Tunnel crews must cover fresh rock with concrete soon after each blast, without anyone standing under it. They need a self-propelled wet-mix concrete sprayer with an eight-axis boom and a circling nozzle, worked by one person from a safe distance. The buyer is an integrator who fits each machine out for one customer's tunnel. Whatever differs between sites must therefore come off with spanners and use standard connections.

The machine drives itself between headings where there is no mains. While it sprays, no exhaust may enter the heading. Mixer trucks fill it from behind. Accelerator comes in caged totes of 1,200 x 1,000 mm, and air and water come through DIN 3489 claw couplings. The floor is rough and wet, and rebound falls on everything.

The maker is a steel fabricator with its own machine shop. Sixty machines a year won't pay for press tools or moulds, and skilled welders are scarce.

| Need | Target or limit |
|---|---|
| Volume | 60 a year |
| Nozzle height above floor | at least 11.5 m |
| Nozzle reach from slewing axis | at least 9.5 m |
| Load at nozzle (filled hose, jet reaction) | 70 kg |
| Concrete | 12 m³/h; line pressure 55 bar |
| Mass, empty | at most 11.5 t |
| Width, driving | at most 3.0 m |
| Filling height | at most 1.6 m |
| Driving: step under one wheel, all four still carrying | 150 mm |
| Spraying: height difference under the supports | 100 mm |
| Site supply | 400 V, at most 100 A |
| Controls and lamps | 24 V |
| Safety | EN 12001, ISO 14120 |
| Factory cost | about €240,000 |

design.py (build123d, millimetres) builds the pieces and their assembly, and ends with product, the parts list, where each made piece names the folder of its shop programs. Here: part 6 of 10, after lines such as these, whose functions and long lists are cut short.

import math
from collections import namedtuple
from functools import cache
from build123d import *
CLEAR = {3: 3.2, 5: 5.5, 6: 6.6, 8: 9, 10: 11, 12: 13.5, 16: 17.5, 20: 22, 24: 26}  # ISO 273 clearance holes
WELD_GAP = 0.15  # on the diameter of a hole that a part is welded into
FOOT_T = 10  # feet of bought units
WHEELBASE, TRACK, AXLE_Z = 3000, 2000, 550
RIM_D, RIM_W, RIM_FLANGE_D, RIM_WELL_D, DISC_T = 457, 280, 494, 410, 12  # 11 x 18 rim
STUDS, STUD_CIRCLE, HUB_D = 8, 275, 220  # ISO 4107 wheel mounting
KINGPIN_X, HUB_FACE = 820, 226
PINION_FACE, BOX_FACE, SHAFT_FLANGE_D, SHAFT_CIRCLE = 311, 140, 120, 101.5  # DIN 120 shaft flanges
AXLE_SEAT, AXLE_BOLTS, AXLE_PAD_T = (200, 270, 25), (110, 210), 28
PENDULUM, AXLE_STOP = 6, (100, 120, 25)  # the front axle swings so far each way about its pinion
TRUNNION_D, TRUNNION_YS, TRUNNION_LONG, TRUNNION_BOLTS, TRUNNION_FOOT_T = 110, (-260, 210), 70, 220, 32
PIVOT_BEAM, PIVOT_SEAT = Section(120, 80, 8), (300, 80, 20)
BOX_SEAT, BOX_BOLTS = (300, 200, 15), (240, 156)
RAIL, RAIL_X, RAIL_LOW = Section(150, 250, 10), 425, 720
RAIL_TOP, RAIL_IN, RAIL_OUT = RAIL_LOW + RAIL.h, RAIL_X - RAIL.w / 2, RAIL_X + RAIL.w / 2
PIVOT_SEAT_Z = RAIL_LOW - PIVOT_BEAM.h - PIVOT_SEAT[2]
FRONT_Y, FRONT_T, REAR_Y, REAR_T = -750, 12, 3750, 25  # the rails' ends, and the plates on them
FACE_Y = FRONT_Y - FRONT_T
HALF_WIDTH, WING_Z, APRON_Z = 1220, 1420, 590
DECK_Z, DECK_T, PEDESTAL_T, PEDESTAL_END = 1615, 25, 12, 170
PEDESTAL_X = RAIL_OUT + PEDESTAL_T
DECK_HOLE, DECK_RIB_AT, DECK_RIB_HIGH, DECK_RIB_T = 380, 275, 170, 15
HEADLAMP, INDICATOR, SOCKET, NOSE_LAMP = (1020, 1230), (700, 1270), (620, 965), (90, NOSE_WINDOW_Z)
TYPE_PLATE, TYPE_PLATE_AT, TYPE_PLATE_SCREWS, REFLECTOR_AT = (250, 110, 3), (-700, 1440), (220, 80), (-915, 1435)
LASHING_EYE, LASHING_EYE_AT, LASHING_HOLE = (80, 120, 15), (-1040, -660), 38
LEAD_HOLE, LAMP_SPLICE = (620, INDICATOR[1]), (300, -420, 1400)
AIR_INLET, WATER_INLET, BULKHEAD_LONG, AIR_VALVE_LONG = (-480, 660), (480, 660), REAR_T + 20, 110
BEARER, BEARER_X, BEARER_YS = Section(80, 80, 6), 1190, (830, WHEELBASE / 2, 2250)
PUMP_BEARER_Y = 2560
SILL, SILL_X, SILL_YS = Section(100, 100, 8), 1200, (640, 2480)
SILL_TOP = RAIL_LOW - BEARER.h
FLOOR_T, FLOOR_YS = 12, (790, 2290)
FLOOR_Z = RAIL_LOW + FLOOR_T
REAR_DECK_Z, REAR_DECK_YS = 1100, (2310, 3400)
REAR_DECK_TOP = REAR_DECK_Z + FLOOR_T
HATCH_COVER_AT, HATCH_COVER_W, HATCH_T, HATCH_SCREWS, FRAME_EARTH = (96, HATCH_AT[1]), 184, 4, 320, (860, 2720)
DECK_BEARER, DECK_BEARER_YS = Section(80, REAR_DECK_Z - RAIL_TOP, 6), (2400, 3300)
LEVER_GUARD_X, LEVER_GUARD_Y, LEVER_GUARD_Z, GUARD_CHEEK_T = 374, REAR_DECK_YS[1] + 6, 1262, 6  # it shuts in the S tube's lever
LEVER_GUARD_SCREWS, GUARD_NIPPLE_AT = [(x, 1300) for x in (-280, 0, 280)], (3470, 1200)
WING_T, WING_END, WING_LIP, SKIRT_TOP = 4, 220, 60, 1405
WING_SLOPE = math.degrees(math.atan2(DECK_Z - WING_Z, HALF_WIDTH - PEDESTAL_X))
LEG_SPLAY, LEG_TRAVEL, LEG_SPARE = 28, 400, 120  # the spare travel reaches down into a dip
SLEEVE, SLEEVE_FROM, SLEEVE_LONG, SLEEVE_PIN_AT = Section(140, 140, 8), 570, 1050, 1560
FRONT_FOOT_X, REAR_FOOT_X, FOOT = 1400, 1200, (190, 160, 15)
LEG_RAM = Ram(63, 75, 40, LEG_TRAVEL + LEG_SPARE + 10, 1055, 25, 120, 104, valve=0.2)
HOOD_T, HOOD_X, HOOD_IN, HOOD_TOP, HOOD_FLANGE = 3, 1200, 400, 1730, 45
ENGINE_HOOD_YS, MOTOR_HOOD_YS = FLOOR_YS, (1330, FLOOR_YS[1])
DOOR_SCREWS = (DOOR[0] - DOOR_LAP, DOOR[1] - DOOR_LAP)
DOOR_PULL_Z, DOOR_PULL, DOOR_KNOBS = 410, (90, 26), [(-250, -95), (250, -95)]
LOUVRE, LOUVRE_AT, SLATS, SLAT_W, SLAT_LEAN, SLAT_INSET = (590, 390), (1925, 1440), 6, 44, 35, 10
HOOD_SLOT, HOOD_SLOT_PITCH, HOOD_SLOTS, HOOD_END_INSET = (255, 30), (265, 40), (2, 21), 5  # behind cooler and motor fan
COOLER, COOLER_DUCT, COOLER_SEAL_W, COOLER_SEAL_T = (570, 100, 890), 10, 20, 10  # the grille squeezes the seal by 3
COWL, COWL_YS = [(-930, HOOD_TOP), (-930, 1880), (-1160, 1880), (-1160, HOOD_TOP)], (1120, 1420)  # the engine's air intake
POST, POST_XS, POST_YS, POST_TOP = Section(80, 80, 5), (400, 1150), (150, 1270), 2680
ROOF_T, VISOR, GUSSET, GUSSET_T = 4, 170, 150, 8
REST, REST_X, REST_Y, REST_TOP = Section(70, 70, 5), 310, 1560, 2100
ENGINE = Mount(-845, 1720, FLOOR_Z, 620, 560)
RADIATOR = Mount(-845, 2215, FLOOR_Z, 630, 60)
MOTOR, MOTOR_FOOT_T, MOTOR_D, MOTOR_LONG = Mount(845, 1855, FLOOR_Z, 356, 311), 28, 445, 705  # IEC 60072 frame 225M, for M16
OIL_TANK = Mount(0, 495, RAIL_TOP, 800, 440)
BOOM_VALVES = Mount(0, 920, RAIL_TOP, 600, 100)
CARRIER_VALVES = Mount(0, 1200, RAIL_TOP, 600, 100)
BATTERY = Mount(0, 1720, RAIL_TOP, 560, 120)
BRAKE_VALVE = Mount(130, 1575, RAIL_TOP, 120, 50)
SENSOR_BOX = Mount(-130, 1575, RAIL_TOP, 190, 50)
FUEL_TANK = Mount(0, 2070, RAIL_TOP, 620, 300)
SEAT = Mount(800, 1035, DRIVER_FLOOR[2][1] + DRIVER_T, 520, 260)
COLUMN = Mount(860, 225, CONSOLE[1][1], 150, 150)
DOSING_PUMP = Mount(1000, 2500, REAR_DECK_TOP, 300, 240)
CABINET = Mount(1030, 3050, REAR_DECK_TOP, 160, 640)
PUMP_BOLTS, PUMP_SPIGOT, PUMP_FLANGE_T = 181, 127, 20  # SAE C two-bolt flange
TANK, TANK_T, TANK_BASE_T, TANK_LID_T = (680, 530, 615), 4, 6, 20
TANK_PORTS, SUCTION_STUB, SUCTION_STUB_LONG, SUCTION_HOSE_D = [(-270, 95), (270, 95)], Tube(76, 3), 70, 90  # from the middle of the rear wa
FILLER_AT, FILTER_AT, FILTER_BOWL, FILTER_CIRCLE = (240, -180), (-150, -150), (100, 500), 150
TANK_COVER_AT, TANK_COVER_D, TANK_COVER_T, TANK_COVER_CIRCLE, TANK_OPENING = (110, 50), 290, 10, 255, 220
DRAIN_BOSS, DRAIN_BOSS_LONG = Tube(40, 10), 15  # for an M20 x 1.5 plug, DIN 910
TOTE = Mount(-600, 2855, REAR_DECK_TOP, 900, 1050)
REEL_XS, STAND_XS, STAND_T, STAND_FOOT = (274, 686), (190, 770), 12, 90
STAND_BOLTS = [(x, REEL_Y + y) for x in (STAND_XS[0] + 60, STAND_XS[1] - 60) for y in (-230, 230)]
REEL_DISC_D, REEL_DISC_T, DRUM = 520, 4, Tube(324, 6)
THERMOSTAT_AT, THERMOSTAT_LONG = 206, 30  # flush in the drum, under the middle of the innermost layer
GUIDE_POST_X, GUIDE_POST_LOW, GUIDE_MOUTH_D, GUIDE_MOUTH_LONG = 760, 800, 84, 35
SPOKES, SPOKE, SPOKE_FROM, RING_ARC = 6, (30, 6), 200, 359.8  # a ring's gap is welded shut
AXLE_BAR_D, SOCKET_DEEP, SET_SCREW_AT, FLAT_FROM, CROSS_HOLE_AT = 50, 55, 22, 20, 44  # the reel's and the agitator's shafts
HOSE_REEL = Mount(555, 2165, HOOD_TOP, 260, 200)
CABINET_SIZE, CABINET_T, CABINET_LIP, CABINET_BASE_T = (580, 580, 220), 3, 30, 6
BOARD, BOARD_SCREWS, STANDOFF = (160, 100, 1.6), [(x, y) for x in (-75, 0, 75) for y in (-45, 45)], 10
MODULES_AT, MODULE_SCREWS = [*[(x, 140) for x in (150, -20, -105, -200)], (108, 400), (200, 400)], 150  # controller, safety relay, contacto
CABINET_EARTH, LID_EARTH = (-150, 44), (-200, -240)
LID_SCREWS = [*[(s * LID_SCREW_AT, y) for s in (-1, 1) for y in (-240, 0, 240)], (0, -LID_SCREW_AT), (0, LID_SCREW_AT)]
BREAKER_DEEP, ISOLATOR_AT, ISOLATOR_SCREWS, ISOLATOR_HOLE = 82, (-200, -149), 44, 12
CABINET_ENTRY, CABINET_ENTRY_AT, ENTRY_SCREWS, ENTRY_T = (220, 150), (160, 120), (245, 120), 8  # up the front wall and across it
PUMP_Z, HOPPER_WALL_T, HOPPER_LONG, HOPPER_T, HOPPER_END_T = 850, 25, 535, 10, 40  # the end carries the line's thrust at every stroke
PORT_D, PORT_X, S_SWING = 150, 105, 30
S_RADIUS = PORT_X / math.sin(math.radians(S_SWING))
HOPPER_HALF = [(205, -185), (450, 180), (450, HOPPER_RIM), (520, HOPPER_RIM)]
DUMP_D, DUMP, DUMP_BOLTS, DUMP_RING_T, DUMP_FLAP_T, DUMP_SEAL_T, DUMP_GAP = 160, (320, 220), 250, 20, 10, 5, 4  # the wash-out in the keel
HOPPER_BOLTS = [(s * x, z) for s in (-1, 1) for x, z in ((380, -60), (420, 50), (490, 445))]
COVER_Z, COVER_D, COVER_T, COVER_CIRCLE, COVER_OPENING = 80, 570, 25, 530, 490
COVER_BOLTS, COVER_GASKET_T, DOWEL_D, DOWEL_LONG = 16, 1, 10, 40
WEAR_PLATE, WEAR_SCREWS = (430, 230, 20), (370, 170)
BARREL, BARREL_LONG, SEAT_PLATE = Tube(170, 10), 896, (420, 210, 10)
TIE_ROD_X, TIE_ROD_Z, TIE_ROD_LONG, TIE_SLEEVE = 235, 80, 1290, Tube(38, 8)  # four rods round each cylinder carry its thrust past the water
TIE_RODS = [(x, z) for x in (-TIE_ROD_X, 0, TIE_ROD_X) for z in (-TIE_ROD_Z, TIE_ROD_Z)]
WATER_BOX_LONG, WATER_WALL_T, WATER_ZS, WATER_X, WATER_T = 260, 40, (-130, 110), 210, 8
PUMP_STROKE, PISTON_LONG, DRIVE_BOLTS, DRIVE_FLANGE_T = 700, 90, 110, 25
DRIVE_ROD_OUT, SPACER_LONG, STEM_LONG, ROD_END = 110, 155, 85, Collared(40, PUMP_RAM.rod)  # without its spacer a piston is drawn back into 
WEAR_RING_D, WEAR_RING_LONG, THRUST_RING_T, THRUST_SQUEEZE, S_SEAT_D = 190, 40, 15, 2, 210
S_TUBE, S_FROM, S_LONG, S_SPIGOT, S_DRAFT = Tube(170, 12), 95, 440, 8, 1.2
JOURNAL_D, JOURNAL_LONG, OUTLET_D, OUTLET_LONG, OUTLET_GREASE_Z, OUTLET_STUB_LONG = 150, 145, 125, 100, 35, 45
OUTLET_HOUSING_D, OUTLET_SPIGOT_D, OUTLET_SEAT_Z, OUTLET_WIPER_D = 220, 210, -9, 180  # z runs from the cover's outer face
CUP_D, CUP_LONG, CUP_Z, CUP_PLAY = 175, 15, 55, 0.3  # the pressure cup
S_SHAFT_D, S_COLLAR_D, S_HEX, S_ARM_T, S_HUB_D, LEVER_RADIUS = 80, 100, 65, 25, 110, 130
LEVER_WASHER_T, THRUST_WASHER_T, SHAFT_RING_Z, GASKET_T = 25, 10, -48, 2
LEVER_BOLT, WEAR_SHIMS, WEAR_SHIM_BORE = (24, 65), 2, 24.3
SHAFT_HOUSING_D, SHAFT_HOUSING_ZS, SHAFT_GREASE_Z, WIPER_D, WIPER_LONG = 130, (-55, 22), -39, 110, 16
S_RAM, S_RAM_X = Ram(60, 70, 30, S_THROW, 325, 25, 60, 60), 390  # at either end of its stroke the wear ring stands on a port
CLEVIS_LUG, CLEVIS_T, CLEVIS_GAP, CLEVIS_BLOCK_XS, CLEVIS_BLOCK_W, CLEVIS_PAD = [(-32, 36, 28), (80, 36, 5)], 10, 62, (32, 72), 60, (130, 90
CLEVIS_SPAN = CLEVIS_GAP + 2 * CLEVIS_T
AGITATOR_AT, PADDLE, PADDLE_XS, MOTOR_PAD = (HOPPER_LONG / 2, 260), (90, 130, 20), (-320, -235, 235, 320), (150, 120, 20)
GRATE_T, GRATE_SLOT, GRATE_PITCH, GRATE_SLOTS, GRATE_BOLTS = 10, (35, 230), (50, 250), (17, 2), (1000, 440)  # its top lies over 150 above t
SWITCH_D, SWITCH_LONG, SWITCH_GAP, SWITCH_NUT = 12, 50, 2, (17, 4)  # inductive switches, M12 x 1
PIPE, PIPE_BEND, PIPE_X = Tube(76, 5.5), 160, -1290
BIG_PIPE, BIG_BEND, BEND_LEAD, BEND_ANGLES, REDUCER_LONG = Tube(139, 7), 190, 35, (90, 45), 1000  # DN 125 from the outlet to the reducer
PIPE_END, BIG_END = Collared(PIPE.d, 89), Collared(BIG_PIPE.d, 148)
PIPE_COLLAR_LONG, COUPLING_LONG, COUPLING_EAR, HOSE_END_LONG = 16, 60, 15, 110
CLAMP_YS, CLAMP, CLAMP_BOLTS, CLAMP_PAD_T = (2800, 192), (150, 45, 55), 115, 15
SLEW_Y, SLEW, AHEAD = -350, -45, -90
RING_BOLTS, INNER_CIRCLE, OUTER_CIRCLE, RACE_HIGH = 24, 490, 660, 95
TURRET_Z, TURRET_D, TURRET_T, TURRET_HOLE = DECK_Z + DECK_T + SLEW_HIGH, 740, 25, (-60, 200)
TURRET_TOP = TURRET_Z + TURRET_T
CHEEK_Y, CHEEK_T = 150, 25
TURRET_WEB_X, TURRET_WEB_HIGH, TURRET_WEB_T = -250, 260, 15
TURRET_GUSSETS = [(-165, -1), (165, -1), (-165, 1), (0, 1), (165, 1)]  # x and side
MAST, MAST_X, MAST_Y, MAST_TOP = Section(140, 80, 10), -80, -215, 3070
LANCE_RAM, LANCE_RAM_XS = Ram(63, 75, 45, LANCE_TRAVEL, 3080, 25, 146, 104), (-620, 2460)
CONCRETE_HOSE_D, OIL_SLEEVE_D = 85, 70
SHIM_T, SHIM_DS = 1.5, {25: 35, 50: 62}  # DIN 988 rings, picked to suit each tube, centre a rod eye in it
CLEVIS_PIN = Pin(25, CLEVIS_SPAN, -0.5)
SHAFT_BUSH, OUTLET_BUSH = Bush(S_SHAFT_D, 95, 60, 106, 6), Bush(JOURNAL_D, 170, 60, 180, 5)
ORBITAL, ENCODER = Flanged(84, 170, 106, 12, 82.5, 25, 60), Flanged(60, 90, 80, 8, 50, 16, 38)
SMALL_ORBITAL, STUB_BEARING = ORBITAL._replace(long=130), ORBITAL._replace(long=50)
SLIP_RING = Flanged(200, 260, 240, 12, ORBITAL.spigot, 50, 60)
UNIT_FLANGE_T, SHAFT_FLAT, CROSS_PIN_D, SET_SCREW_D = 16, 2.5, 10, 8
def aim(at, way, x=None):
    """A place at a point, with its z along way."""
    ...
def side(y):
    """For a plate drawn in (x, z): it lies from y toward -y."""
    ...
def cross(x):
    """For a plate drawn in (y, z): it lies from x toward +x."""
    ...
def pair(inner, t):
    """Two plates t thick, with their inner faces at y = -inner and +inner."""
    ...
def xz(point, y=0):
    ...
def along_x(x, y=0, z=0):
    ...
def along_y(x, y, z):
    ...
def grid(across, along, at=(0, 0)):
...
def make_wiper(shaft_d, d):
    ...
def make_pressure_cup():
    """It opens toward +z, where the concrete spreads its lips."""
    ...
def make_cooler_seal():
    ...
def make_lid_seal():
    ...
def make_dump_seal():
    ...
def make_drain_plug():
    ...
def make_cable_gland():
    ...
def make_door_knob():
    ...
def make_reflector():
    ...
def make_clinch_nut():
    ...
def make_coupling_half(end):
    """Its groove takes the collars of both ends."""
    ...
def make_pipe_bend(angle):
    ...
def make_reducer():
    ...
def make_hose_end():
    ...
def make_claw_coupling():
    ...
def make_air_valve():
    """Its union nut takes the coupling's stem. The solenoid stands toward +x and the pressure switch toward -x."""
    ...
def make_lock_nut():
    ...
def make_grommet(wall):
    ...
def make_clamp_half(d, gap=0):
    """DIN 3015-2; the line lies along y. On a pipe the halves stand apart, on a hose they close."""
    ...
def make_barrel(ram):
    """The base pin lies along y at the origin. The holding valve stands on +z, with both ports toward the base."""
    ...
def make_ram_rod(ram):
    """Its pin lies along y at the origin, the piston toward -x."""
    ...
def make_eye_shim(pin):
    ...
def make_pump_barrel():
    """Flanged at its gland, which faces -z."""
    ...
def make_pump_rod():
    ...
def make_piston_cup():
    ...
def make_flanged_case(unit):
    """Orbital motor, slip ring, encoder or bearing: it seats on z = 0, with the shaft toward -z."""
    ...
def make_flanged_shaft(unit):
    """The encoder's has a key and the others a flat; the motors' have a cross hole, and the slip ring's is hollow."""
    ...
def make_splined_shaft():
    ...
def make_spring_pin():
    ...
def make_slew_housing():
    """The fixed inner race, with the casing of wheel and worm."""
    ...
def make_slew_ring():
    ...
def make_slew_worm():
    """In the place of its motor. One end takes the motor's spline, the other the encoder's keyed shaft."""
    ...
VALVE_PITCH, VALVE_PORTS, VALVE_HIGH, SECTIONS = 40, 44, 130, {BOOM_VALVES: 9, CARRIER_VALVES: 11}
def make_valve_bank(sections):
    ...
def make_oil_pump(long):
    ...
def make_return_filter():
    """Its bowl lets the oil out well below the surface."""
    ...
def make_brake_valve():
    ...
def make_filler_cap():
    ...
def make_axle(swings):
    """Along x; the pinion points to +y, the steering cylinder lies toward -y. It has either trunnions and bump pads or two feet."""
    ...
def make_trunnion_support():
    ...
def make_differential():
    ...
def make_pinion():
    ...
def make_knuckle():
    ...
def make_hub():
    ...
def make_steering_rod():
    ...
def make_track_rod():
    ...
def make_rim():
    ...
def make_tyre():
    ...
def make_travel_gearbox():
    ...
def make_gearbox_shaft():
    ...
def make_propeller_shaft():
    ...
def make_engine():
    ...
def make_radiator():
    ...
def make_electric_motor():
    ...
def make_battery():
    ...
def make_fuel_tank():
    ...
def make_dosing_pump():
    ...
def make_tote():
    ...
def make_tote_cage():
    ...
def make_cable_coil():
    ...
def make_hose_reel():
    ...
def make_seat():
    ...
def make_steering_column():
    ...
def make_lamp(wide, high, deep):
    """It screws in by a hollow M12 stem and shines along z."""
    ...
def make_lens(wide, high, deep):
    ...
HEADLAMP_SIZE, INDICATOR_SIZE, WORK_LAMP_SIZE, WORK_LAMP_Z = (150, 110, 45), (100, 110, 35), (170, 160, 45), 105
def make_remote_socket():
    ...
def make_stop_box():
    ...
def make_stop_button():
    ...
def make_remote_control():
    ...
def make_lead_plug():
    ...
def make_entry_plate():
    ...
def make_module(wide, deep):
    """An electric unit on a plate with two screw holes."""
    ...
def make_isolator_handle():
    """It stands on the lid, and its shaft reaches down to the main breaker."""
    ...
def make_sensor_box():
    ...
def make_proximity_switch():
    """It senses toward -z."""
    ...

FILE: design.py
@cache
def make_switch_nut():
    with BuildPart() as nut:
        with BuildSketch():
            RegularPolygon(SWITCH_NUT[0] / 2, 6, major_radius=False)
            Holes(SWITCH_D)
        extrude(amount=SWITCH_NUT[1])
    return nut.part


if __name__ == "__main__":
    SIDES = (-1, 1)
    assembly = Compound(children=[
        # frame
        along_y(-RAIL_X, FRONT_Y, RAIL_LOW + RAIL.h / 2) * make_right_rail(),  # Right rail-1
        along_y(RAIL_X, FRONT_Y, RAIL_LOW + RAIL.h / 2) * make_left_rail(),  # Left rail-1
        *[along_x(-BEARER_X, y, RAIL_LOW - BEARER.h / 2) * make_bearer() for y in BEARER_YS],  # Bearer
        along_x(-RAIL_OUT, PUMP_BEARER_Y, RAIL_LOW - BEARER.h / 2) * make_pump_bearer(),  # Pump bearer-1
        *[along_x(-RAIL_OUT, y, RAIL_TOP + DECK_BEARER.h / 2) * make_deck_bearer() for y in DECK_BEARER_YS],  # Deck bearer
        along_y(-SILL_X, SILL_YS[0], SILL_TOP - SILL.h / 2) * make_right_sill(),  # Right sill-1
        along_y(SILL_X, SILL_YS[0], SILL_TOP - SILL.h / 2) * make_left_sill(),  # Left sill-1
        *[Pos(s * SILL_X, 0, SILL_TOP - SILL.h / 2) * side(y) * make_sill_cap() for y in (SILL_YS[0], SILL_YS[1] + WING_T) for s in SIDES],  # Sill cap
        *[Pos(s * RAIL_X, WHEELBASE, RAIL_LOW - AXLE_SEAT[2]) * make_axle_seat() for s in SIDES],  # Axle seat
        *[Pos(s * RAIL_X, 0, RAIL_LOW - AXLE_STOP[2]) * make_axle_stop() for s in SIDES],  # Axle stop
        *[along_x(-RAIL_OUT, y, RAIL_LOW - PIVOT_BEAM.h / 2) * make_pivot_beam() for y in TRUNNION_YS],  # Pivot beam
        *[Pos(0, y, PIVOT_SEAT_Z) * make_pivot_seat() for y in TRUNNION_YS],  # Pivot seat
        Pos(0, WHEELBASE / 2, SILL_TOP - BOX_SEAT[2]) * make_gearbox_seat(),  # Gearbox seat-1
        side(FRONT_Y) * make_front_plate(),  # Front plate-1
        side(REAR_Y + REAR_T) * make_rear_plate(),  # Rear plate-1
        *[cross(x) * make_pedestal_side() for x in (-PEDESTAL_X, RAIL_OUT)],  # Pedestal side
        side(PEDESTAL_END - 10) * make_pedestal_back(),  # Pedestal back-1
        *[cross(x) * make_deck_rib() for x in (-DECK_RIB_AT - DECK_RIB_T, DECK_RIB_AT)],  # Deck rib
        side(SLEW_Y + DECK_RIB_AT + DECK_RIB_T) * make_cross_rib(),  # Cross rib-1
        Pos(0, 0, DECK_Z) * make_turret_deck(),  # Turret deck-1
        Location() * make_nose(),  # Nose-1
        Pos(GRAB_PATH[0]) * make_grab_rail(),  # Grab rail-1
        Pos(*LASHING_EYE_AT, wing_top(LASHING_EYE_AT[0])) * Rot(0, -WING_SLOPE, 0) * cross(0) * make_lashing_eye(),  # Lashing eye-1
        side(FACE_Y) * Pos(*TYPE_PLATE_AT) * make_type_plate(),  # Type plate-1
        *[at * make_bolt(6, 12) for at in on(side(FACE_Y), grid(*TYPE_PLATE_SCREWS, TYPE_PLATE_AT), TYPE_PLATE[2])],  # Bolt M6x12
        side(FACE_Y) * Pos(*REFLECTOR_AT) * make_reflector(),  # Reflector-1
        *[leg * Pos(0, 0, SLEEVE_FROM) * make_leg_sleeve() for leg in LEGS],  # Leg sleeve
        Pos(0, 0, RAIL_LOW) * make_engine_floor(),  # Engine floor-1
        Pos(0, 0, RAIL_LOW) * make_motor_floor(),  # Motor floor-1
        Pos(0, 0, RAIL_TOP - FLOOR_T) * make_centre_floor(),  # Centre floor-1
        Pos(0, 0, REAR_DECK_Z) * make_rear_deck(),  # Rear deck-1
        cross(-LEVER_GUARD_X) * make_right_guard_cheek(),  # Right guard cheek-1
        cross(LEVER_GUARD_X - GUARD_CHEEK_T) * make_left_guard_cheek(),  # Left guard cheek-1
        Location() * make_lever_guard(),  # Lever guard-1
        *[at * make_bolt(8, 20) for at in on(side(REAR_Y), LEVER_GUARD_SCREWS, WING_T)],  # Bolt M8x20
        *[at * make_wing() for at in (ABOUT * side(-FRONT_Y), side(WING_END))],  # Wing
        *[cross(x) * make_wing_skirt() for x in (WING_T - HALF_WIDTH, HALF_WIDTH - 2 * WING_T)],  # Wing skirt
        *[cross(x) * make_seam_strap() for x in (-HALF_WIDTH, HALF_WIDTH - WING_T)],  # Seam strap
        *[cross(x) * make_wing_back() for x in (2 * WING_T - HALF_WIDTH, RAIL_OUT)],  # Wing back
        *[at * make_wing_gable() for at in (ABOUT * side(WING_T - WING_END), side(WING_END))],  # Wing gable
        *[cross(x) * make_mudguard_front() for x in (WING_T - HALF_WIDTH, RAIL_OUT)],  # Mudguard front
        *[cross(x) * make_mudguard_rear() for x in (WING_T - HALF_WIDTH, RAIL_OUT)],  # Mudguard rear
        *[cross(x) * make_mudguard_lip() for x in (-HALF_WIDTH, HALF_WIDTH - WING_T)],  # Mudguard lip
        *[at * Pos(0, 0, -CLAMP_HIGH) * make_clamp_pad() for at in (CLAMPS[2] * Pos(0, 0, -CLAMP_PAD_T), *CLAMPS, *SLEEVE_CLAMPS[:2])],  # Clamp pad
        aim((PIPE_STAY_X, REAR_CLAMP.Y, REAR_CLAMP.Z), -X, Z) * make_pipe_stay(),  # Pipe stay-1
        Pos(POST_XS[0], POST_YS[0], DECK_Z + DECK_T) * make_deck_post(),  # Deck post-1
        Pos(POST_XS[0], POST_YS[1], RAIL_TOP) * make_rail_post(),  # Rail post-1
        Pos(POST_XS[1], POST_YS[0], WING_POST_Z) * make_wing_post(),  # Wing post-1
        Pos(POST_XS[1], POST_YS[1], FLOOR_Z) * make_floor_post(),  # Floor post-1
        *[along_y(x, POST_YS[0] - POST.h / 2, POST_TOP + POST.h / 2) * make_roof_rail() for x in POST_XS],  # Roof rail
        *[along_x(POST_XS[0] + POST.w / 2, y, POST_TOP + POST.h / 2) * make_roof_bar() for y in POST_YS],  # Roof bar
        *[Pos(x + s * POST.w / 2, y, POST_TOP) * Rot(0, 0, 90 - 90 * s) * side(GUSSET_T / 2) * make_roof_gusset() for y in POST_YS for x, s in zip(POST_XS, (1, -1))],  # Roof gusset
        cross(POST_XS[0] - POST.w / 4) * Pos(0, POST_TOP + POST.h) * make_roof(),  # Roof-1
        Location() * make_driver_floor(),  # Driver floor-1
        Location() * make_console(),  # Console-1
        *[Pos(s * REST_X, REST_Y, RAIL_TOP) * make_rest_post() for s in SIDES],  # Rest post
        along_x(-REST_X - REST.w / 2, REST_Y, REST_TOP - REST.h / 2) * make_rest_bar(),  # Rest bar-1
        # legs
        *[at * make_leg() for at in LEG_TUBES],  # Leg
        *[at * Rot(0, LEG_SPLAY, 0) * Pos(0, 0, -FOOT[2]) * make_foot() for at in LEG_TUBES],  # Foot
        *[at * make_barrel(LEG_RAM) for at, _ in LEG_RAMS],  # Leg cylinder
        *[at * make_ram_rod(LEG_RAM) for _, at in LEG_RAMS],  # Leg cylinder rod
        *[eye * at * make_eye_shim(ram.pin) for eye, ram in [*[(eye, LEG_RAM) for _, eye in LEG_RAMS], (LANCE_RAMS[1], LANCE_RAM)] for at in pair(ram.rod_eye / 2, SHIM_T)],  # Eye shim
        # running gear
        AXLES[0] * make_axle(swings=True),  # Pendulum axle-1
        *[at * make_trunnion_support() for at in TRUNNIONS],  # Trunnion support
        *[Pos(x, y, PIVOT_SEAT_Z - TRUNNION_FOOT_T) * FLIP * make_bolt(20, 50) for y in TRUNNION_YS for x, _ in two(TRUNNION_BOLTS)],  # Axle bolt
        AXLES[1] * make_axle(swings=False),  # Axle-1
        *[at * make_differential() for at in AXLES],  # Differential
        *[at * make_pinion() for at in AXLES],  # Axle pinion
        *[at * make_knuckle() for at in KNUCKLES],  # Knuckle
        *[at * make_hub() for at in KNUCKLES],  # Hub
        *[at * make_steering_rod() for at in STEERING_RODS],  # Steering rod
        *[at * make_track_rod() for at in TRACK_RODS],  # Track rod
        *[at * make_rim() for at in WHEELS],  # Rim
        *[at * make_tyre() for at in WHEELS],  # Tyre
        *[at * make_wheel_nut() for k in KNUCKLES for at in on(k * cross(HUB_FACE + DISC_T), circle(STUD_CIRCLE, STUDS))],  # Wheel nut
        *[at * FLIP * make_bolt(20, 50) for s in SIDES for at in on(Pos(s * RAIL_X, WHEELBASE, RAIL_LOW - AXLE_SEAT[2] - AXLE_PAD_T), grid(*AXLE_BOLTS))],  # Axle bolt
        GEARBOX * make_travel_gearbox(),  # Travel motor-1
        GEARBOX * make_gearbox_shaft(),  # Travel motor shaft-1
        *[at * FLIP * make_bolt(12, 30) for at in on(GEARBOX, grid(*BOX_BOLTS), SILL_TOP - BOX_SEAT[2] - AXLE_Z - 15)],  # Bolt M12x30
        *[at * make_propeller_shaft() for at in PROP_SHAFTS],  # Propeller shaft
        *[at * make_bolt(10, 25) for shaft in PROP_SHAFTS for end in (Pos(), Pos(0, 0, PROP_LONG) * FLIP) for at in on(shaft * end, circle(SHAFT_CIRCLE, 4), 10)],  # Bolt M10x25
        # power pack, tanks and valves
        seat_of(ENGINE) * make_engine(),  # Engine-1
        seat_of(RADIATOR) * make_radiator(),  # Radiator-1
        COOLER_BACK * Pos(0, 0, COOLER_DUCT) * make_cooler_seal(),  # Cooler seal-1
        seat_of(MOTOR) * make_electric_motor(),  # Electric motor-1
        *[at * FLIP * make_bolt(16, 60) for at in bolts_of(MOTOR, t=-FLOOR_T)],  # Motor bolt
        *[at * make_nut(16) for at in bolts_of(MOTOR, t=MOTOR_FOOT_T)],  # Motor nut
        ENGINE_PUMP * make_oil_pump(400),  # Engine pump-1
        MOTOR_PUMP * make_oil_pump(260),  # Motor pump-1
        *[at * make_bolt(16, 45) for pump in (ENGINE_PUMP, MOTOR_PUMP) for at in on(pump, two(PUMP_BOLTS), PUMP_FLANGE_T)],  # Bolt M16x45
        seat_of(OIL_TANK) * make_tank_base(),  # Tank base-1
        TANK_FOOT * make_tank_rear_wall(),  # Tank rear wall-1
        TANK_FOOT * ABOUT * make_tank_front_wall(),  # Tank front wall-1
        TANK_LID * make_tank_lid(),  # Tank lid-1
        *[TANK_FOOT * along_y(x, TANK[1] / 2 - 10, z) * make_suction_stub() for x, z in TANK_PORTS],  # Suction stub
        TANK_LID * Pos(*FILLER_AT) * make_filler_cap(),  # Filler cap-1
        TANK_LID * Pos(*FILTER_AT) * make_return_filter(),  # Return filter-1
        TANK_FOOT * side(TANK_T / 2) * make_tank_baffle(),  # Tank baffle-1
        TANK_LID * Pos(*TANK_COVER_AT) * make_flat_seal(TANK_COVER_CIRCLE - CLEAR[8], TANK_OPENING, GASKET_T),  # Tank gasket-1
        TANK_LID * Pos(*TANK_COVER_AT, GASKET_T) * make_tank_cover(),  # Tank cover-1
        *[at * make_bolt(8, 25) for at in on(TANK_LID, circle(TANK_COVER_CIRCLE, 6, TANK_COVER_AT), GASKET_T + TANK_COVER_T) + on(TANK_LID, circle(FILTER_CIRCLE, 4, FILTER_AT), FOOT_T)],  # Tank lid bolt
        *[at * make_drain_boss() for at in DRAINS],  # Drain boss
        *[at * Pos(0, 0, DRAIN_BOSS_LONG) * make_drain_plug() for at in DRAINS],  # Drain plug
        seat_of(BOOM_VALVES) * make_valve_bank(SECTIONS[BOOM_VALVES]),  # Boom valve bank-1
        seat_of(CARRIER_VALVES) * make_valve_bank(SECTIONS[CARRIER_VALVES]),  # Carrier valve bank-1
        seat_of(BRAKE_VALVE) * make_brake_valve(),  # Brake valve-1
        seat_of(BATTERY) * make_battery(),  # Battery-1
        seat_of(FUEL_TANK) * make_fuel_tank(),  # Fuel tank-1
        seat_of(SEAT) * make_seat(),  # Seat-1
        seat_of(COLUMN) * make_steering_column(),  # Steering column-1
        seat_of(DOSING_PUMP) * make_dosing_pump(),  # Dosing pump-1
        seat_of(TOTE) * make_tote(),  # Tote-1
        seat_of(TOTE) * make_tote_cage(),  # Tote cage-1
        *[at * make_bolt(10, 20) for at in bolts_of(ENGINE, RADIATOR, BRAKE_VALVE, BOOM_VALVES, CARRIER_VALVES, BATTERY, FUEL_TANK, SEAT, COLUMN, DOSING_PUMP, TOTE, SENSOR_BOX)],  # Bolt M10x20
        *[at * make_bolt(10, 20) for at in bolts_of(OIL_TANK, t=TANK_BASE_T)],  # Bolt M10x20
        # hoods
        Location() * make_engine_hood(),  # Engine hood-1
        Location() * make_engine_hood_wall(),  # Engine hood wall-1
        Location() * make_motor_hood(),  # Motor hood-1
        Location() * make_motor_hood_wall(),  # Motor hood wall-1

        ABOUT * side(-ENGINE_HOOD_YS[0] - HOOD_END_INSET) * make_hood_end(),  # Hood end-1
        side(ENGINE_HOOD_YS[0]) * make_hood_lip(),  # Hood lip-1
        side(MOTOR_HOOD_YS[0] + HOOD_END_INSET + HOOD_T) * make_motor_hood_end(),  # Motor hood end-1
        *[at * make_hood_grille() for at in (ABOUT * side(HOOD_T + HOOD_END_INSET - ENGINE_HOOD_YS[1]), side(MOTOR_HOOD_YS[1] - HOOD_END_INSET))],  # Hood grille
        *[Pos(HOOD_T - HOOD_X, *LOUVRE_AT) * at * make_louvre_cheek() for at in pair((LOUVRE[0] - WELD_GAP) / 2, HOOD_T)],  # Louvre cheek
        *[cross(SLAT_INSET - HOOD_X) * Pos(LOUVRE_AT[0], LOUVRE_AT[1] + (k + 0.5 - SLATS / 2) * LOUVRE[1] / SLATS) * Rot(SLAT_LEAN, 0, 0) * make_louvre_slat() for k in range(SLATS)],  # Louvre slat
        side(COWL_YS[1]) * make_air_cowl(),  # Air cowl-1
        side(COWL_YS[0]) * make_cowl_front(),  # Cowl front-1
        *[at * make_service_door() for at in DOORS],  # Service door
        *[at * make_door_knob() for door in DOORS for at in on(door, DOOR_KNOBS, HOOD_T)],  # Door knob
        *[at * FLIP * make_bolt(6, 12) for door in DOORS for at in on(door, DOOR_KNOBS)],  # Bolt M6x12
        *[door * at * Pos(0, 0, HOOD_T) * make_bolt(6, 12) for door in DOORS for at in GridLocations(DOOR_SCREWS[0], DOOR_SCREWS[1] / 2, 2, 3)],  # Bolt M6x12
        *[door * at * Pos(0, 0, -HOOD_T) * FLIP * make_clinch_nut() for door in DOORS for at in GridLocations(DOOR_SCREWS[0], DOOR_SCREWS[1] / 2, 2, 3)],  # Clinch nut
        *[at * FLIP * make_clinch_nut() for at in bolts_of(HOSE_REEL, t=-HOOD_T)],  # Clinch nut
        *[Pos(s * x, y, z + HOOD_T) * make_bolt(8, 20) for s, ys in zip(SIDES, (ENGINE_HOOD_YS, MOTOR_HOOD_YS)) for x, z in zip(HOOD_BOLT_XS, (SILL_TOP, RAIL_TOP)) for y in hood_bolts(ys)],  # Bolt M8x20
        # electrics
        seat_of(CABINET) * make_cabinet_base(),  # Cabinet base-1
        PANEL * make_cabinet(),  # Cabinet-1
        *[at * make_bolt(10, 20) for at in bolts_of(CABINET, t=CABINET_BASE_T)],  # Bolt M10x20
        seat_of(CABINET) * Pos(0, 0, CABINET_BASE_T + CABINET_SIZE[1]) * make_cabinet_roof(),  # Cabinet roof-1
        *[LID_FRAME * turn * make_cabinet_lip() for turn in (Rot(), ABOUT)],  # Cabinet lip
        LID * FLIP * make_lid_seal(),  # Lid seal-1
        LID * make_cabinet_lid(),  # Cabinet lid-1
        LID * Pos(*ISOLATOR_AT, CABINET_T) * make_isolator_handle(),  # Isolator handle-1
        *[at * FLIP * make_bolt(6, 12) for at in on(LID, grid(0, ISOLATOR_SCREWS, ISOLATOR_AT)[:2])],  # Bolt M6x12
        LID * Pos(*LID_EARTH, CABINET_T) * make_clinch_nut(),  # Clinch nut-17
        *[at * FLIP * make_clinch_nut() for at in on(PANEL, [*PANEL_SCREWS, CABINET_EARTH]) + on(LID_FRAME, LID_SCREWS, -CABINET_T)],  # Clinch nut
        *[at * make_clinch_nut() for at in on(ENTRY, grid(*ENTRY_SCREWS, CABINET_ENTRY_AT), CABINET_T)],  # Clinch nut
        ENTRY * make_entry_plate(),  # Gland plate-1
        *[at * FLIP * make_bolt(6, 16) for at in on(ENTRY, grid(*ENTRY_SCREWS, CABINET_ENTRY_AT), -ENTRY_T)],  # Bolt M6x16
        *[at * make_bolt(6, 8) for at in EARTHS],  # Earth screw
        *[at * make_bolt(6, 16) for at in on(LID, LID_SCREWS, CABINET_T)],  # Bolt M6x16
        *[at * make_valve_driver_board() for at in BOARDS],  # Valve driver board
        *[at * make_hexagon_standoff_male_standoff() for board in BOARDS for at in on(board, BOARD_SCREWS, -STANDOFF)],  # Standoff
        *[at * make_cap_screw(3, 6) for board in BOARDS for at in on(board, BOARD_SCREWS, BOARD[2])],  # Board screw
        MODULES[0] * make_module(180, 50),  # Controller-1
        MODULES[1] * make_module(45, 110),  # Safety relay-1
        MODULES[2] * make_module(85, 130),  # Contactor-1
        MODULES[3] * make_module(76, BREAKER_DEEP),  # Main breaker-1
        MODULES[4] * make_module(60, 50),  # Fuse block-1
        MODULES[5] * make_module(110, 127),  # Charger-1
        *[at * make_bolt(6, 12) for module in MODULES for at in on(module * Rot(0, 0, 90), two(MODULE_SCREWS), 5)],  # Bolt M6x12
        seat_of(SENSOR_BOX) * make_sensor_box(),  # Sensor box-1
        SLEW_ENCODER * make_flanged_case(ENCODER),  # Slew encoder-1
        SLEW_ENCODER * make_flanged_shaft(ENCODER),  # Slew encoder shaft-1
        *[at * make_cap_screw(8, 30) for at in on(SLEW_ENCODER, two(ENCODER.pitch), UNIT_FLANGE_T)],  # Encoder screw
        INCLINOMETER * make_module(45, 35),  # Inclinometer-1
        *[at * make_bolt(6, 12) for at in on(INCLINOMETER * Rot(0, 0, 90), two(MODULE_SCREWS), 5)],  # Bolt M6x12
        *[at * make_proximity_switch() for at in SWITCHES],  # Proximity switch
        *[at * make_switch_nut() for at in SWITCH_NUTS],  # Switch nut
        *[at * make_stop_box() for at in STOP_BUTTONS],  # Stop box
        *[at * make_stop_button() for at in STOP_BUTTONS],  # Stop button
        *[at * make_lamp(*HEADLAMP_SIZE) for at in on(side(FACE_Y), [*both([HEADLAMP]), NOSE_LAMP])],  # Headlamp
        *[at * make_lens(*HEADLAMP_SIZE) for at in on(side(FACE_Y), [*both([HEADLAMP]), NOSE_LAMP])],  # Headlamp lens
        *[at * make_lamp(*INDICATOR_SIZE) for at in on(side(FACE_Y), both([INDICATOR]))],  # Indicator
        *[at * make_lens(*INDICATOR_SIZE) for at in on(side(FACE_Y), both([INDICATOR]))],  # Indicator lens
        *[at * make_grommet(FRONT_T) for at in (*[at * FLIP for at in on(side(FACE_Y), both([LEAD_HOLE]))], LAMP_BAR_END * Pos(0, 0, FRONT_T) * FLIP)],  # Lead grommet
        side(FACE_Y) * Pos(*SOCKET) * make_remote_socket(),  # Remote socket-1
        seat_of(SEAT) * Pos(0, -70, 190) * make_remote_control(),  # Remote control-1
        LEAD_PLUG * make_lead_plug(),  # Lead plug-1
        # reels
        *[at * make_reel_stand() for at in (REEL_DRIVE, REEL_COLLECTOR * ABOUT)],  # Reel stand
        *[Pos(*p, REAR_DECK_TOP + STAND_T) * make_bolt(10, 25) for p in STAND_BOLTS],  # Bolt M10x25
        REEL * Pos(0, 0, REEL_SHAFT_XS[1]) * FLIP * make_reel_shaft(),  # Reel shaft-1
        REEL_DRUM * make_reel_drum(),  # Reel drum-1
        *[REEL * Pos(0, 0, x) * make_reel_disc() for x in (REEL_XS[0] - REEL_DISC_T, REEL_XS[1])],  # Reel disc
        *[REEL * Pos(0, 0, x) * Rot(0, 0, 360 * k / SPOKES) * make_reel_spoke() for x in (REEL_XS[0] - REEL_DISC_T - SPOKE[1], REEL_XS[1] + REEL_DISC_T) for k in range(SPOKES)],  # Reel spoke
        *[REEL * Pos(0, 0, x + s * (REEL_DISC_T + SPOKE[1] / 2)) * Rot(0, 0, 30) * make_reel_ring() for x, s in zip(REEL_XS, SIDES)],  # Reel ring
        REEL_DRUM * make_cable_coil(),  # Mains cable-1
        REEL_GLAND * make_cable_gland(),  # Cable gland-1
        THERMOSTAT * make_stud(SWITCH_D, THERMOSTAT_LONG),  # Reel thermostat-1
        Pos(GUIDE_POST_X, GUIDE_Y, GUIDE_POST_LOW) * make_guide_post(),  # Guide post-1
        Pos(CABLE_GUIDE[0]) * make_cable_guide(),  # Cable guide-1
        *[at * make_guide_mouth() for at in GUIDE_MOUTHS],  # Guide mouth
        REEL_COLLECTOR * make_flanged_case(SLIP_RING),  # Slip ring-1
        REEL_COLLECTOR * make_flanged_shaft(SLIP_RING),  # Slip ring rotor-1
        *[at * make_flanged_case(ORBITAL) for at in (REEL_DRIVE, AGITATOR_ENDS[1])],  # Orbital motor
        *[at * make_flanged_shaft(ORBITAL) for at in (REEL_DRIVE, AGITATOR_ENDS[1])],  # Orbital motor shaft
        *[at * make_cap_screw(12, 30) for end in (REEL_DRIVE, REEL_COLLECTOR, *AGITATOR_ENDS, SLEW_MOTOR) for at in on(end, two((SLIP_RING if end is REEL_COLLECTOR else ORBITAL).pitch), UNIT_FLANGE_T)],  # Motor screw
        *[at * Pos(0, 0, 16) * make_stud(SET_SCREW_D, 16) for at in SET_SCREWS],  # Set screw
        *[at * along_x(0, 0, -CROSS_HOLE_AT) * make_spring_pin() for at in (REEL_DRIVE, AGITATOR_ENDS[1], NUTATION_MOTOR)],  # Spring pin
        seat_of(HOSE_REEL) * make_hose_reel(),  # Hose reel-1
        *[at * make_bolt(6, 20) for at in bolts_of(HOSE_REEL)],  # Bolt M6x20
        # concrete pump
        PUMP * side(0) * make_hopper_wall(),  # Hopper wall-1
        *[PUMP * Pos(0, HOPPER_LONG / 2, 0) * turn * make_hopper_side() for turn in (ABOUT, Rot())],  # Hopper side
        PUMP * side(HOPPER_LONG + HOPPER_END_T) * make_hopper_end(),  # Hopper end-1
        *[at * make_motor_pad() for at in AGITATOR_ENDS],  # Motor pad
        *[PUMP * side(y) * make_cylinder_seat() for y in (-HOPPER_WALL_T, WATER_YS[0] + SEAT_PLATE[2])],  # Cylinder seat
        *[at * make_delivery_cylinder() for at in on(PUMP * side(-HOPPER_WALL_T - GASKET_T), two(2 * PORT_X))],  # Delivery cylinder
        *[at * make_flat_seal(BARREL.d, PORT_D + 2, GASKET_T) for y in (-HOPPER_WALL_T, WATER_YS[0] + GASKET_T) for at in on(PUMP * side(y), two(2 * PORT_X))],  # Cylinder gasket
        PUMP * side(WATER_YS[0]) * make_water_box_rear(),  # Water box rear-1
        PUMP * side(WATER_YS[0] - WATER_WALL_T) * make_water_box(),  # Water box-1
        PUMP * side(WATER_YS[1]) * make_water_box_front(),  # Water box front-1
        *[at * make_tie_sleeve() for at in on(PUMP * side(WATER_YS[0] - WATER_WALL_T), TIE_RODS)],  # Tie sleeve
        *[at * make_stud(20, TIE_ROD_LONG) for at in on(PUMP * side(-2 - TIE_ROD_LONG), TIE_RODS)],  # Tie rod
        *[at * make_nut() for at in on(PUMP * side(WATER_YS[1] - WATER_WALL_T), TIE_RODS)],  # Tie rod nut
        *[at * make_pump_barrel() for at in PUMP_RAMS],  # Pump cylinder
        *[at * make_pump_rod() for at in PUMP_RODS],  # Pump cylinder rod
        *[at * make_bolt(16, 45) for ram in PUMP_RAMS for at in on(ram, grid(DRIVE_BOLTS, DRIVE_BOLTS), DRIVE_FLANGE_T)],  # Bolt M16x45
        *[at * make_piston_spacer() for at in ROD_COUPLINGS[::2]],  # Piston spacer
        *[at * make_piston_stem() for at in ROD_COUPLINGS[1::2]],  # Piston stem
        *[at * turn * make_coupling_half(ROD_END) for at in ROD_COUPLINGS for turn in (Rot(), ABOUT)],  # Rod coupling half
        *[at * make_piston_cup() for at in PISTONS],  # Piston cup
        *[at * Pos(0, 0, 30) * make_bolt(20, 60) for at in PISTONS],  # Piston bolt
        PUMP * along_y(0, 0, 0) * make_wear_plate(),  # Wear plate-1
        *[at * make_countersunk_screw(12, 40) for at in on(PUMP * along_y(0, WEAR_PLATE[2] - 2.06, 0), grid(*WEAR_SCREWS))],  # Wear plate screw
        S_BEARING * make_shaft_housing(),  # Shaft housing-1
        S_BEARING * make_shaft_bush(),  # Shaft bush-1
        S_BEARING * Pos(0, 0, SHAFT_BUSH.flange_t) * make_wiper(S_SHAFT_D, WIPER_D),  # Shaft wiper-1
        S_VALVE * along_y(0, 0, 0) * make_s_tube_shaft(),  # S tube shaft-1
        *[S_VALVE * side(S_FROM - 5 - y) * make_s_tube_arm() for y in (0, S_ARM_T)],  # S tube arm
        S_VALVE * along_y(0, S_FROM, -S_RADIUS) * make_s_tube_seat(),  # S tube seat-1
        S_VALVE * Pos(0, S_FROM, 0) * make_s_tube(),  # S tube-1
        S_VALVE * along_y(0, S_FROM + S_LONG, 0) * make_s_tube_journal(),  # S tube journal-1
        S_VALVE * along_y(0, WEAR_PLATE[2], -S_RADIUS) * make_wear_ring(),  # Wear ring-1
        S_VALVE * along_y(0, WEAR_PLATE[2] + WEAR_RING_LONG - THRUST_SQUEEZE / 2, -S_RADIUS) * make_thrust_ring(),  # Thrust ring-1
        S_VALVE * along_y(0, SHAFT_RING_Z, 0) * make_o_ring(75, 3),  # Shaft O ring-1
        S_VALVE * along_y(0, S_RAM_Y + CLEVIS_SPAN / 2, 0) * make_thrust_washer(),  # Thrust washer-1
        S_VALVE * side(S_RAM_Y + CLEVIS_GAP / 2) * make_s_tube_hub(),  # S tube hub-1
        *[S_VALVE * Pos(0, S_RAM_Y, 0) * at * make_s_tube_lever() for at in pair(CLEVIS_GAP / 2, CLEVIS_T)],  # S tube lever
        *[S_VALVE * side(S_SHAFT_ZS[0] - k * SHIM_T) * make_wear_shim() for k in range(WEAR_SHIMS)],  # Wear shim
        S_VALVE * side(S_RAM_Y - CLEVIS_SPAN / 2) * make_lever_washer(),  # Lever washer-1
        S_VALVE * side(S_RAM_Y - CLEVIS_SPAN / 2 - LEVER_WASHER_T) * make_bolt(*LEVER_BOLT),  # Lever bolt-1
        *[PINS[CLEVIS_PIN][0] * Pos(0, 0, -z) * make_clevis_lug() for z in (0, CLEVIS_T + CLEVIS_GAP)],  # Clevis lug
        PINS[CLEVIS_PIN][0] * Pos(0, 0, -CLEVIS_T - CLEVIS_GAP) * make_clevis_block(),  # Clevis block-1
        PINS[CLEVIS_PIN][0] * Pos(0, 0, -CLEVIS_SPAN - CLEVIS_PAD[2]) * make_clevis_pad(),  # Clevis pad-1
        S_RAMS[0] * make_barrel(S_RAM),  # Switch cylinder-1
        S_RAMS[1] * make_ram_rod(S_RAM),  # Switch cylinder rod-1
        PUMP * side(COVER_Y) * Pos(0, COVER_Z) * make_outlet_cover(),  # Outlet cover-1
        OUTLET * make_outlet_housing(),  # Outlet housing-1
        OUTLET * Pos(0, 0, OUTLET_LONG) * make_outlet_stub(),  # Outlet stub-1
        OUTLET_SEAT * make_outlet_bush(),  # Outlet bush-1
        OUTLET_SEAT * Pos(0, 0, OUTLET_BUSH.flange_t) * make_wiper(JOURNAL_D, OUTLET_WIPER_D),  # Outlet wiper-1
        OUTLET * Pos(0, 0, CUP_Z) * make_pressure_cup(),  # Pressure cup-1
        COVER * Pos(0, 0, -COVER_T - COVER_GASKET_T) * make_cover_gasket(),  # Cover gasket-1
        *[at * make_dowel() for at in on(COVER, two(COVER_CIRCLE), -DOWEL_LONG)],  # Cover dowel
        *[at * make_bolt(12, 40) for at in on(COVER, circle(COVER_CIRCLE, COVER_BOLTS))],  # Cover bolt
        AGITATOR * Pos(0, 0, -AGITATOR_HALF) * make_agitator_shaft(),  # Agitator shaft-1
        *[AGITATOR * Pos(0, 0, x) * Rot(0, 0, 90 + 180 * k) * Rot(0, 60 if x > 0 else -60, 0) * Pos(0, 0, -PADDLE[2] / 2) * make_paddle() for k, x in enumerate(PADDLE_XS)],  # Paddle
        AGITATOR_ENDS[0] * make_flanged_case(STUB_BEARING),  # Stub bearing-1
        AGITATOR_ENDS[0] * make_flanged_shaft(STUB_BEARING),  # Stub shaft-1
        *[at * Pos(0, 0, -MOTOR_PAD[2] - 0.75) * make_agitator_seal() for at in AGITATOR_ENDS],  # Agitator seal
        KEEL * make_dump_ring(),  # Dump ring-1
        KEEL * Pos(0, 0, DUMP_RING_T) * make_dump_seal(),  # Dump seal-1
        KEEL * Pos(0, 0, DUMP_RING_T + DUMP_GAP) * make_dump_flap(),  # Dump flap-1
        *[at * make_bolt(16, 30) for at in on(KEEL, two(DUMP_BOLTS), DUMP_RING_T + DUMP_GAP + DUMP_FLAP_T)],  # Dump bolt
        PUMP * Pos(0, HOPPER_LONG / 2, HOPPER_HALF[2][1] + HOPPER_T) * make_grate(),  # Grate-1
        *[at * make_bolt(10, 20) for at in on(PUMP, grid(*GRATE_BOLTS, (0, HOPPER_LONG / 2)), HOPPER_HALF[2][1] + HOPPER_T + GRATE_T)],  # Bolt M10x20
        *[PUMP * along_y(x, 0, z) * make_bolt(16, 45) for x, z in HOPPER_BOLTS],  # Bolt M16x45
        Pos(*HATCH_COVER_AT, REAR_DECK_TOP) * make_hatch_cover(),  # Hatch cover-1
        *[Pos(*p, REAR_DECK_TOP + HATCH_T) * make_bolt(6, 12) for p in grid(0, HATCH_SCREWS, HATCH_COVER_AT)[:2]],  # Bolt M6x12
        # concrete line
        OUTLET_BEND * make_pipe_bend(BEND_ANGLES[0]),  # Outlet bend-1
        REDUCER_BEND * make_pipe_bend(BEND_ANGLES[1]),  # Reducer bend-1
        REDUCER * make_reducer(),  # Reducing pipe-1
        *[at * turn * make_coupling_half(BIG_END) for at in BIG_COUPLINGS for turn in (Rot(), ABOUT)],  # Big coupling half
        Pos(REAR_PIPE[0]) * make_rear_pipe(),  # Rear pipe-1
        COUPLINGS[1] * make_side_pipe(),  # Side pipe-1
        Pos(FRONT_PIPE[0]) * make_front_pipe(),  # Front pipe-1
        *[at * make_pipe_collar() for at in (*[joint * turn for joint in COUPLINGS for turn in (Rot(), FLIP)][1:], *HOSE_COUPLINGS)],  # Pipe collar
        *[at * make_hose_end() for at in HOSE_COUPLINGS],  # Hose end
        *[at * turn * make_coupling_half(PIPE_END) for at in COUPLINGS + HOSE_COUPLINGS for turn in (Rot(), ABOUT)],  # Coupling half
        *[at * along_y(0, COUPLING_EAR, 0) * make_bolt(10, 45) for at in COUPLING_EARS],  # Coupling bolt

        *[at * aim(-Y * COUPLING_EAR, -Y, Z) * make_lock_nut() for at in COUPLING_EARS],  # Coupling nut
        along_y(*xz(AIR_INLET, REAR_Y + REAR_T)) * make_claw_coupling(),  # Air coupling-1
        AIR_VALVE * make_air_valve(),  # Air valve-1
        along_y(*xz(WATER_INLET, REAR_Y + REAR_T)) * make_claw_coupling(),  # Water coupling-1
        *[at * turn * make_clamp_half(PIPE.d, gap=1) for turn in (FLIP, Rot()) for at in CLAMPS],  # Pipe clamp
        *[at * make_bolt(10, 120) for clamp in CLAMPS for at in on(clamp, two(CLAMP_BOLTS), CLAMP[2])],  # Clamp bolt
        *[at * make_eye_stalk() for at in EYES[:-1]],  # Eye stalk
        *[at * make_hose_eye() for at in EYES],  # Hose eye
        HOSE_CLAMP * make_hose_bracket(),  # Hose bracket-1
        SLEEVE_CLAMPS[2] * make_sleeve_bracket(),  # Sleeve bracket-1
        *[HOSE_CLAMP * turn * make_clamp_half(CONCRETE_HOSE_D) for turn in (FLIP, Rot())],  # Hose clamp
        *[at * turn * make_clamp_half(OIL_SLEEVE_D) for at in SLEEVE_CLAMPS for turn in (FLIP, Rot())],  # Sleeve clamp
        *[at * make_bolt(10, 120) for clamp in (HOSE_CLAMP, *SLEEVE_CLAMPS) for at in on(clamp, two(CLAMP_BOLTS), CLAMP[2])],  # Clamp bolt
        # slewing drive and turret
        SLEW_DRIVE * make_slew_housing(),  # Slew housing-1
        SLEW_DRIVE * make_slew_ring(),  # Slew ring-1
        SLEW_MOTOR * make_slew_worm(),  # Slew worm-1
        SLEW_MOTOR * make_flanged_case(ORBITAL),  # Slew motor-1
        SLEW_MOTOR * make_splined_shaft(),  # Slew motor shaft-1
        *[at * make_bolt(16, 120) for at in on(SLEW_DRIVE, circle(INNER_CIRCLE, RING_BOLTS), RACE_HIGH)],  # Race bolt
        TURRET * Pos(0, 0, TURRET_Z) * make_turret_base(),  # Turret base-1
        *[at * make_bolt(16, 55) for at in on(TURRET, circle(OUTER_CIRCLE, RING_BOLTS), TURRET_TOP)],  # Turret bolt
        *[TURRET * at * make_turret_cheek() for at in pair(CHEEK_Y, CHEEK_T)],  # Turret cheek
        TURRET * cross(TURRET_WEB_X) * Pos(0, TURRET_TOP + TURRET_WEB_HIGH / 2) * make_turret_web(),  # Turret web-1
        TURRET * side(CHEEK_T / 2) * make_centre_lug(),  # Centre lug-1
        *[TURRET * Pos(x, s * (CHEEK_Y + CHEEK_T), TURRET_TOP) * Rot(0, 0, 90 - 90 * s) * cross(-TURRET_WEB_T / 2) * make_turret_gusset() for x, s in TURRET_GUSSETS],  # Turret gusset
        TURRET * Pos(MAST_X, MAST_Y, TURRET_TOP) * make_mast(),  # Mast-1
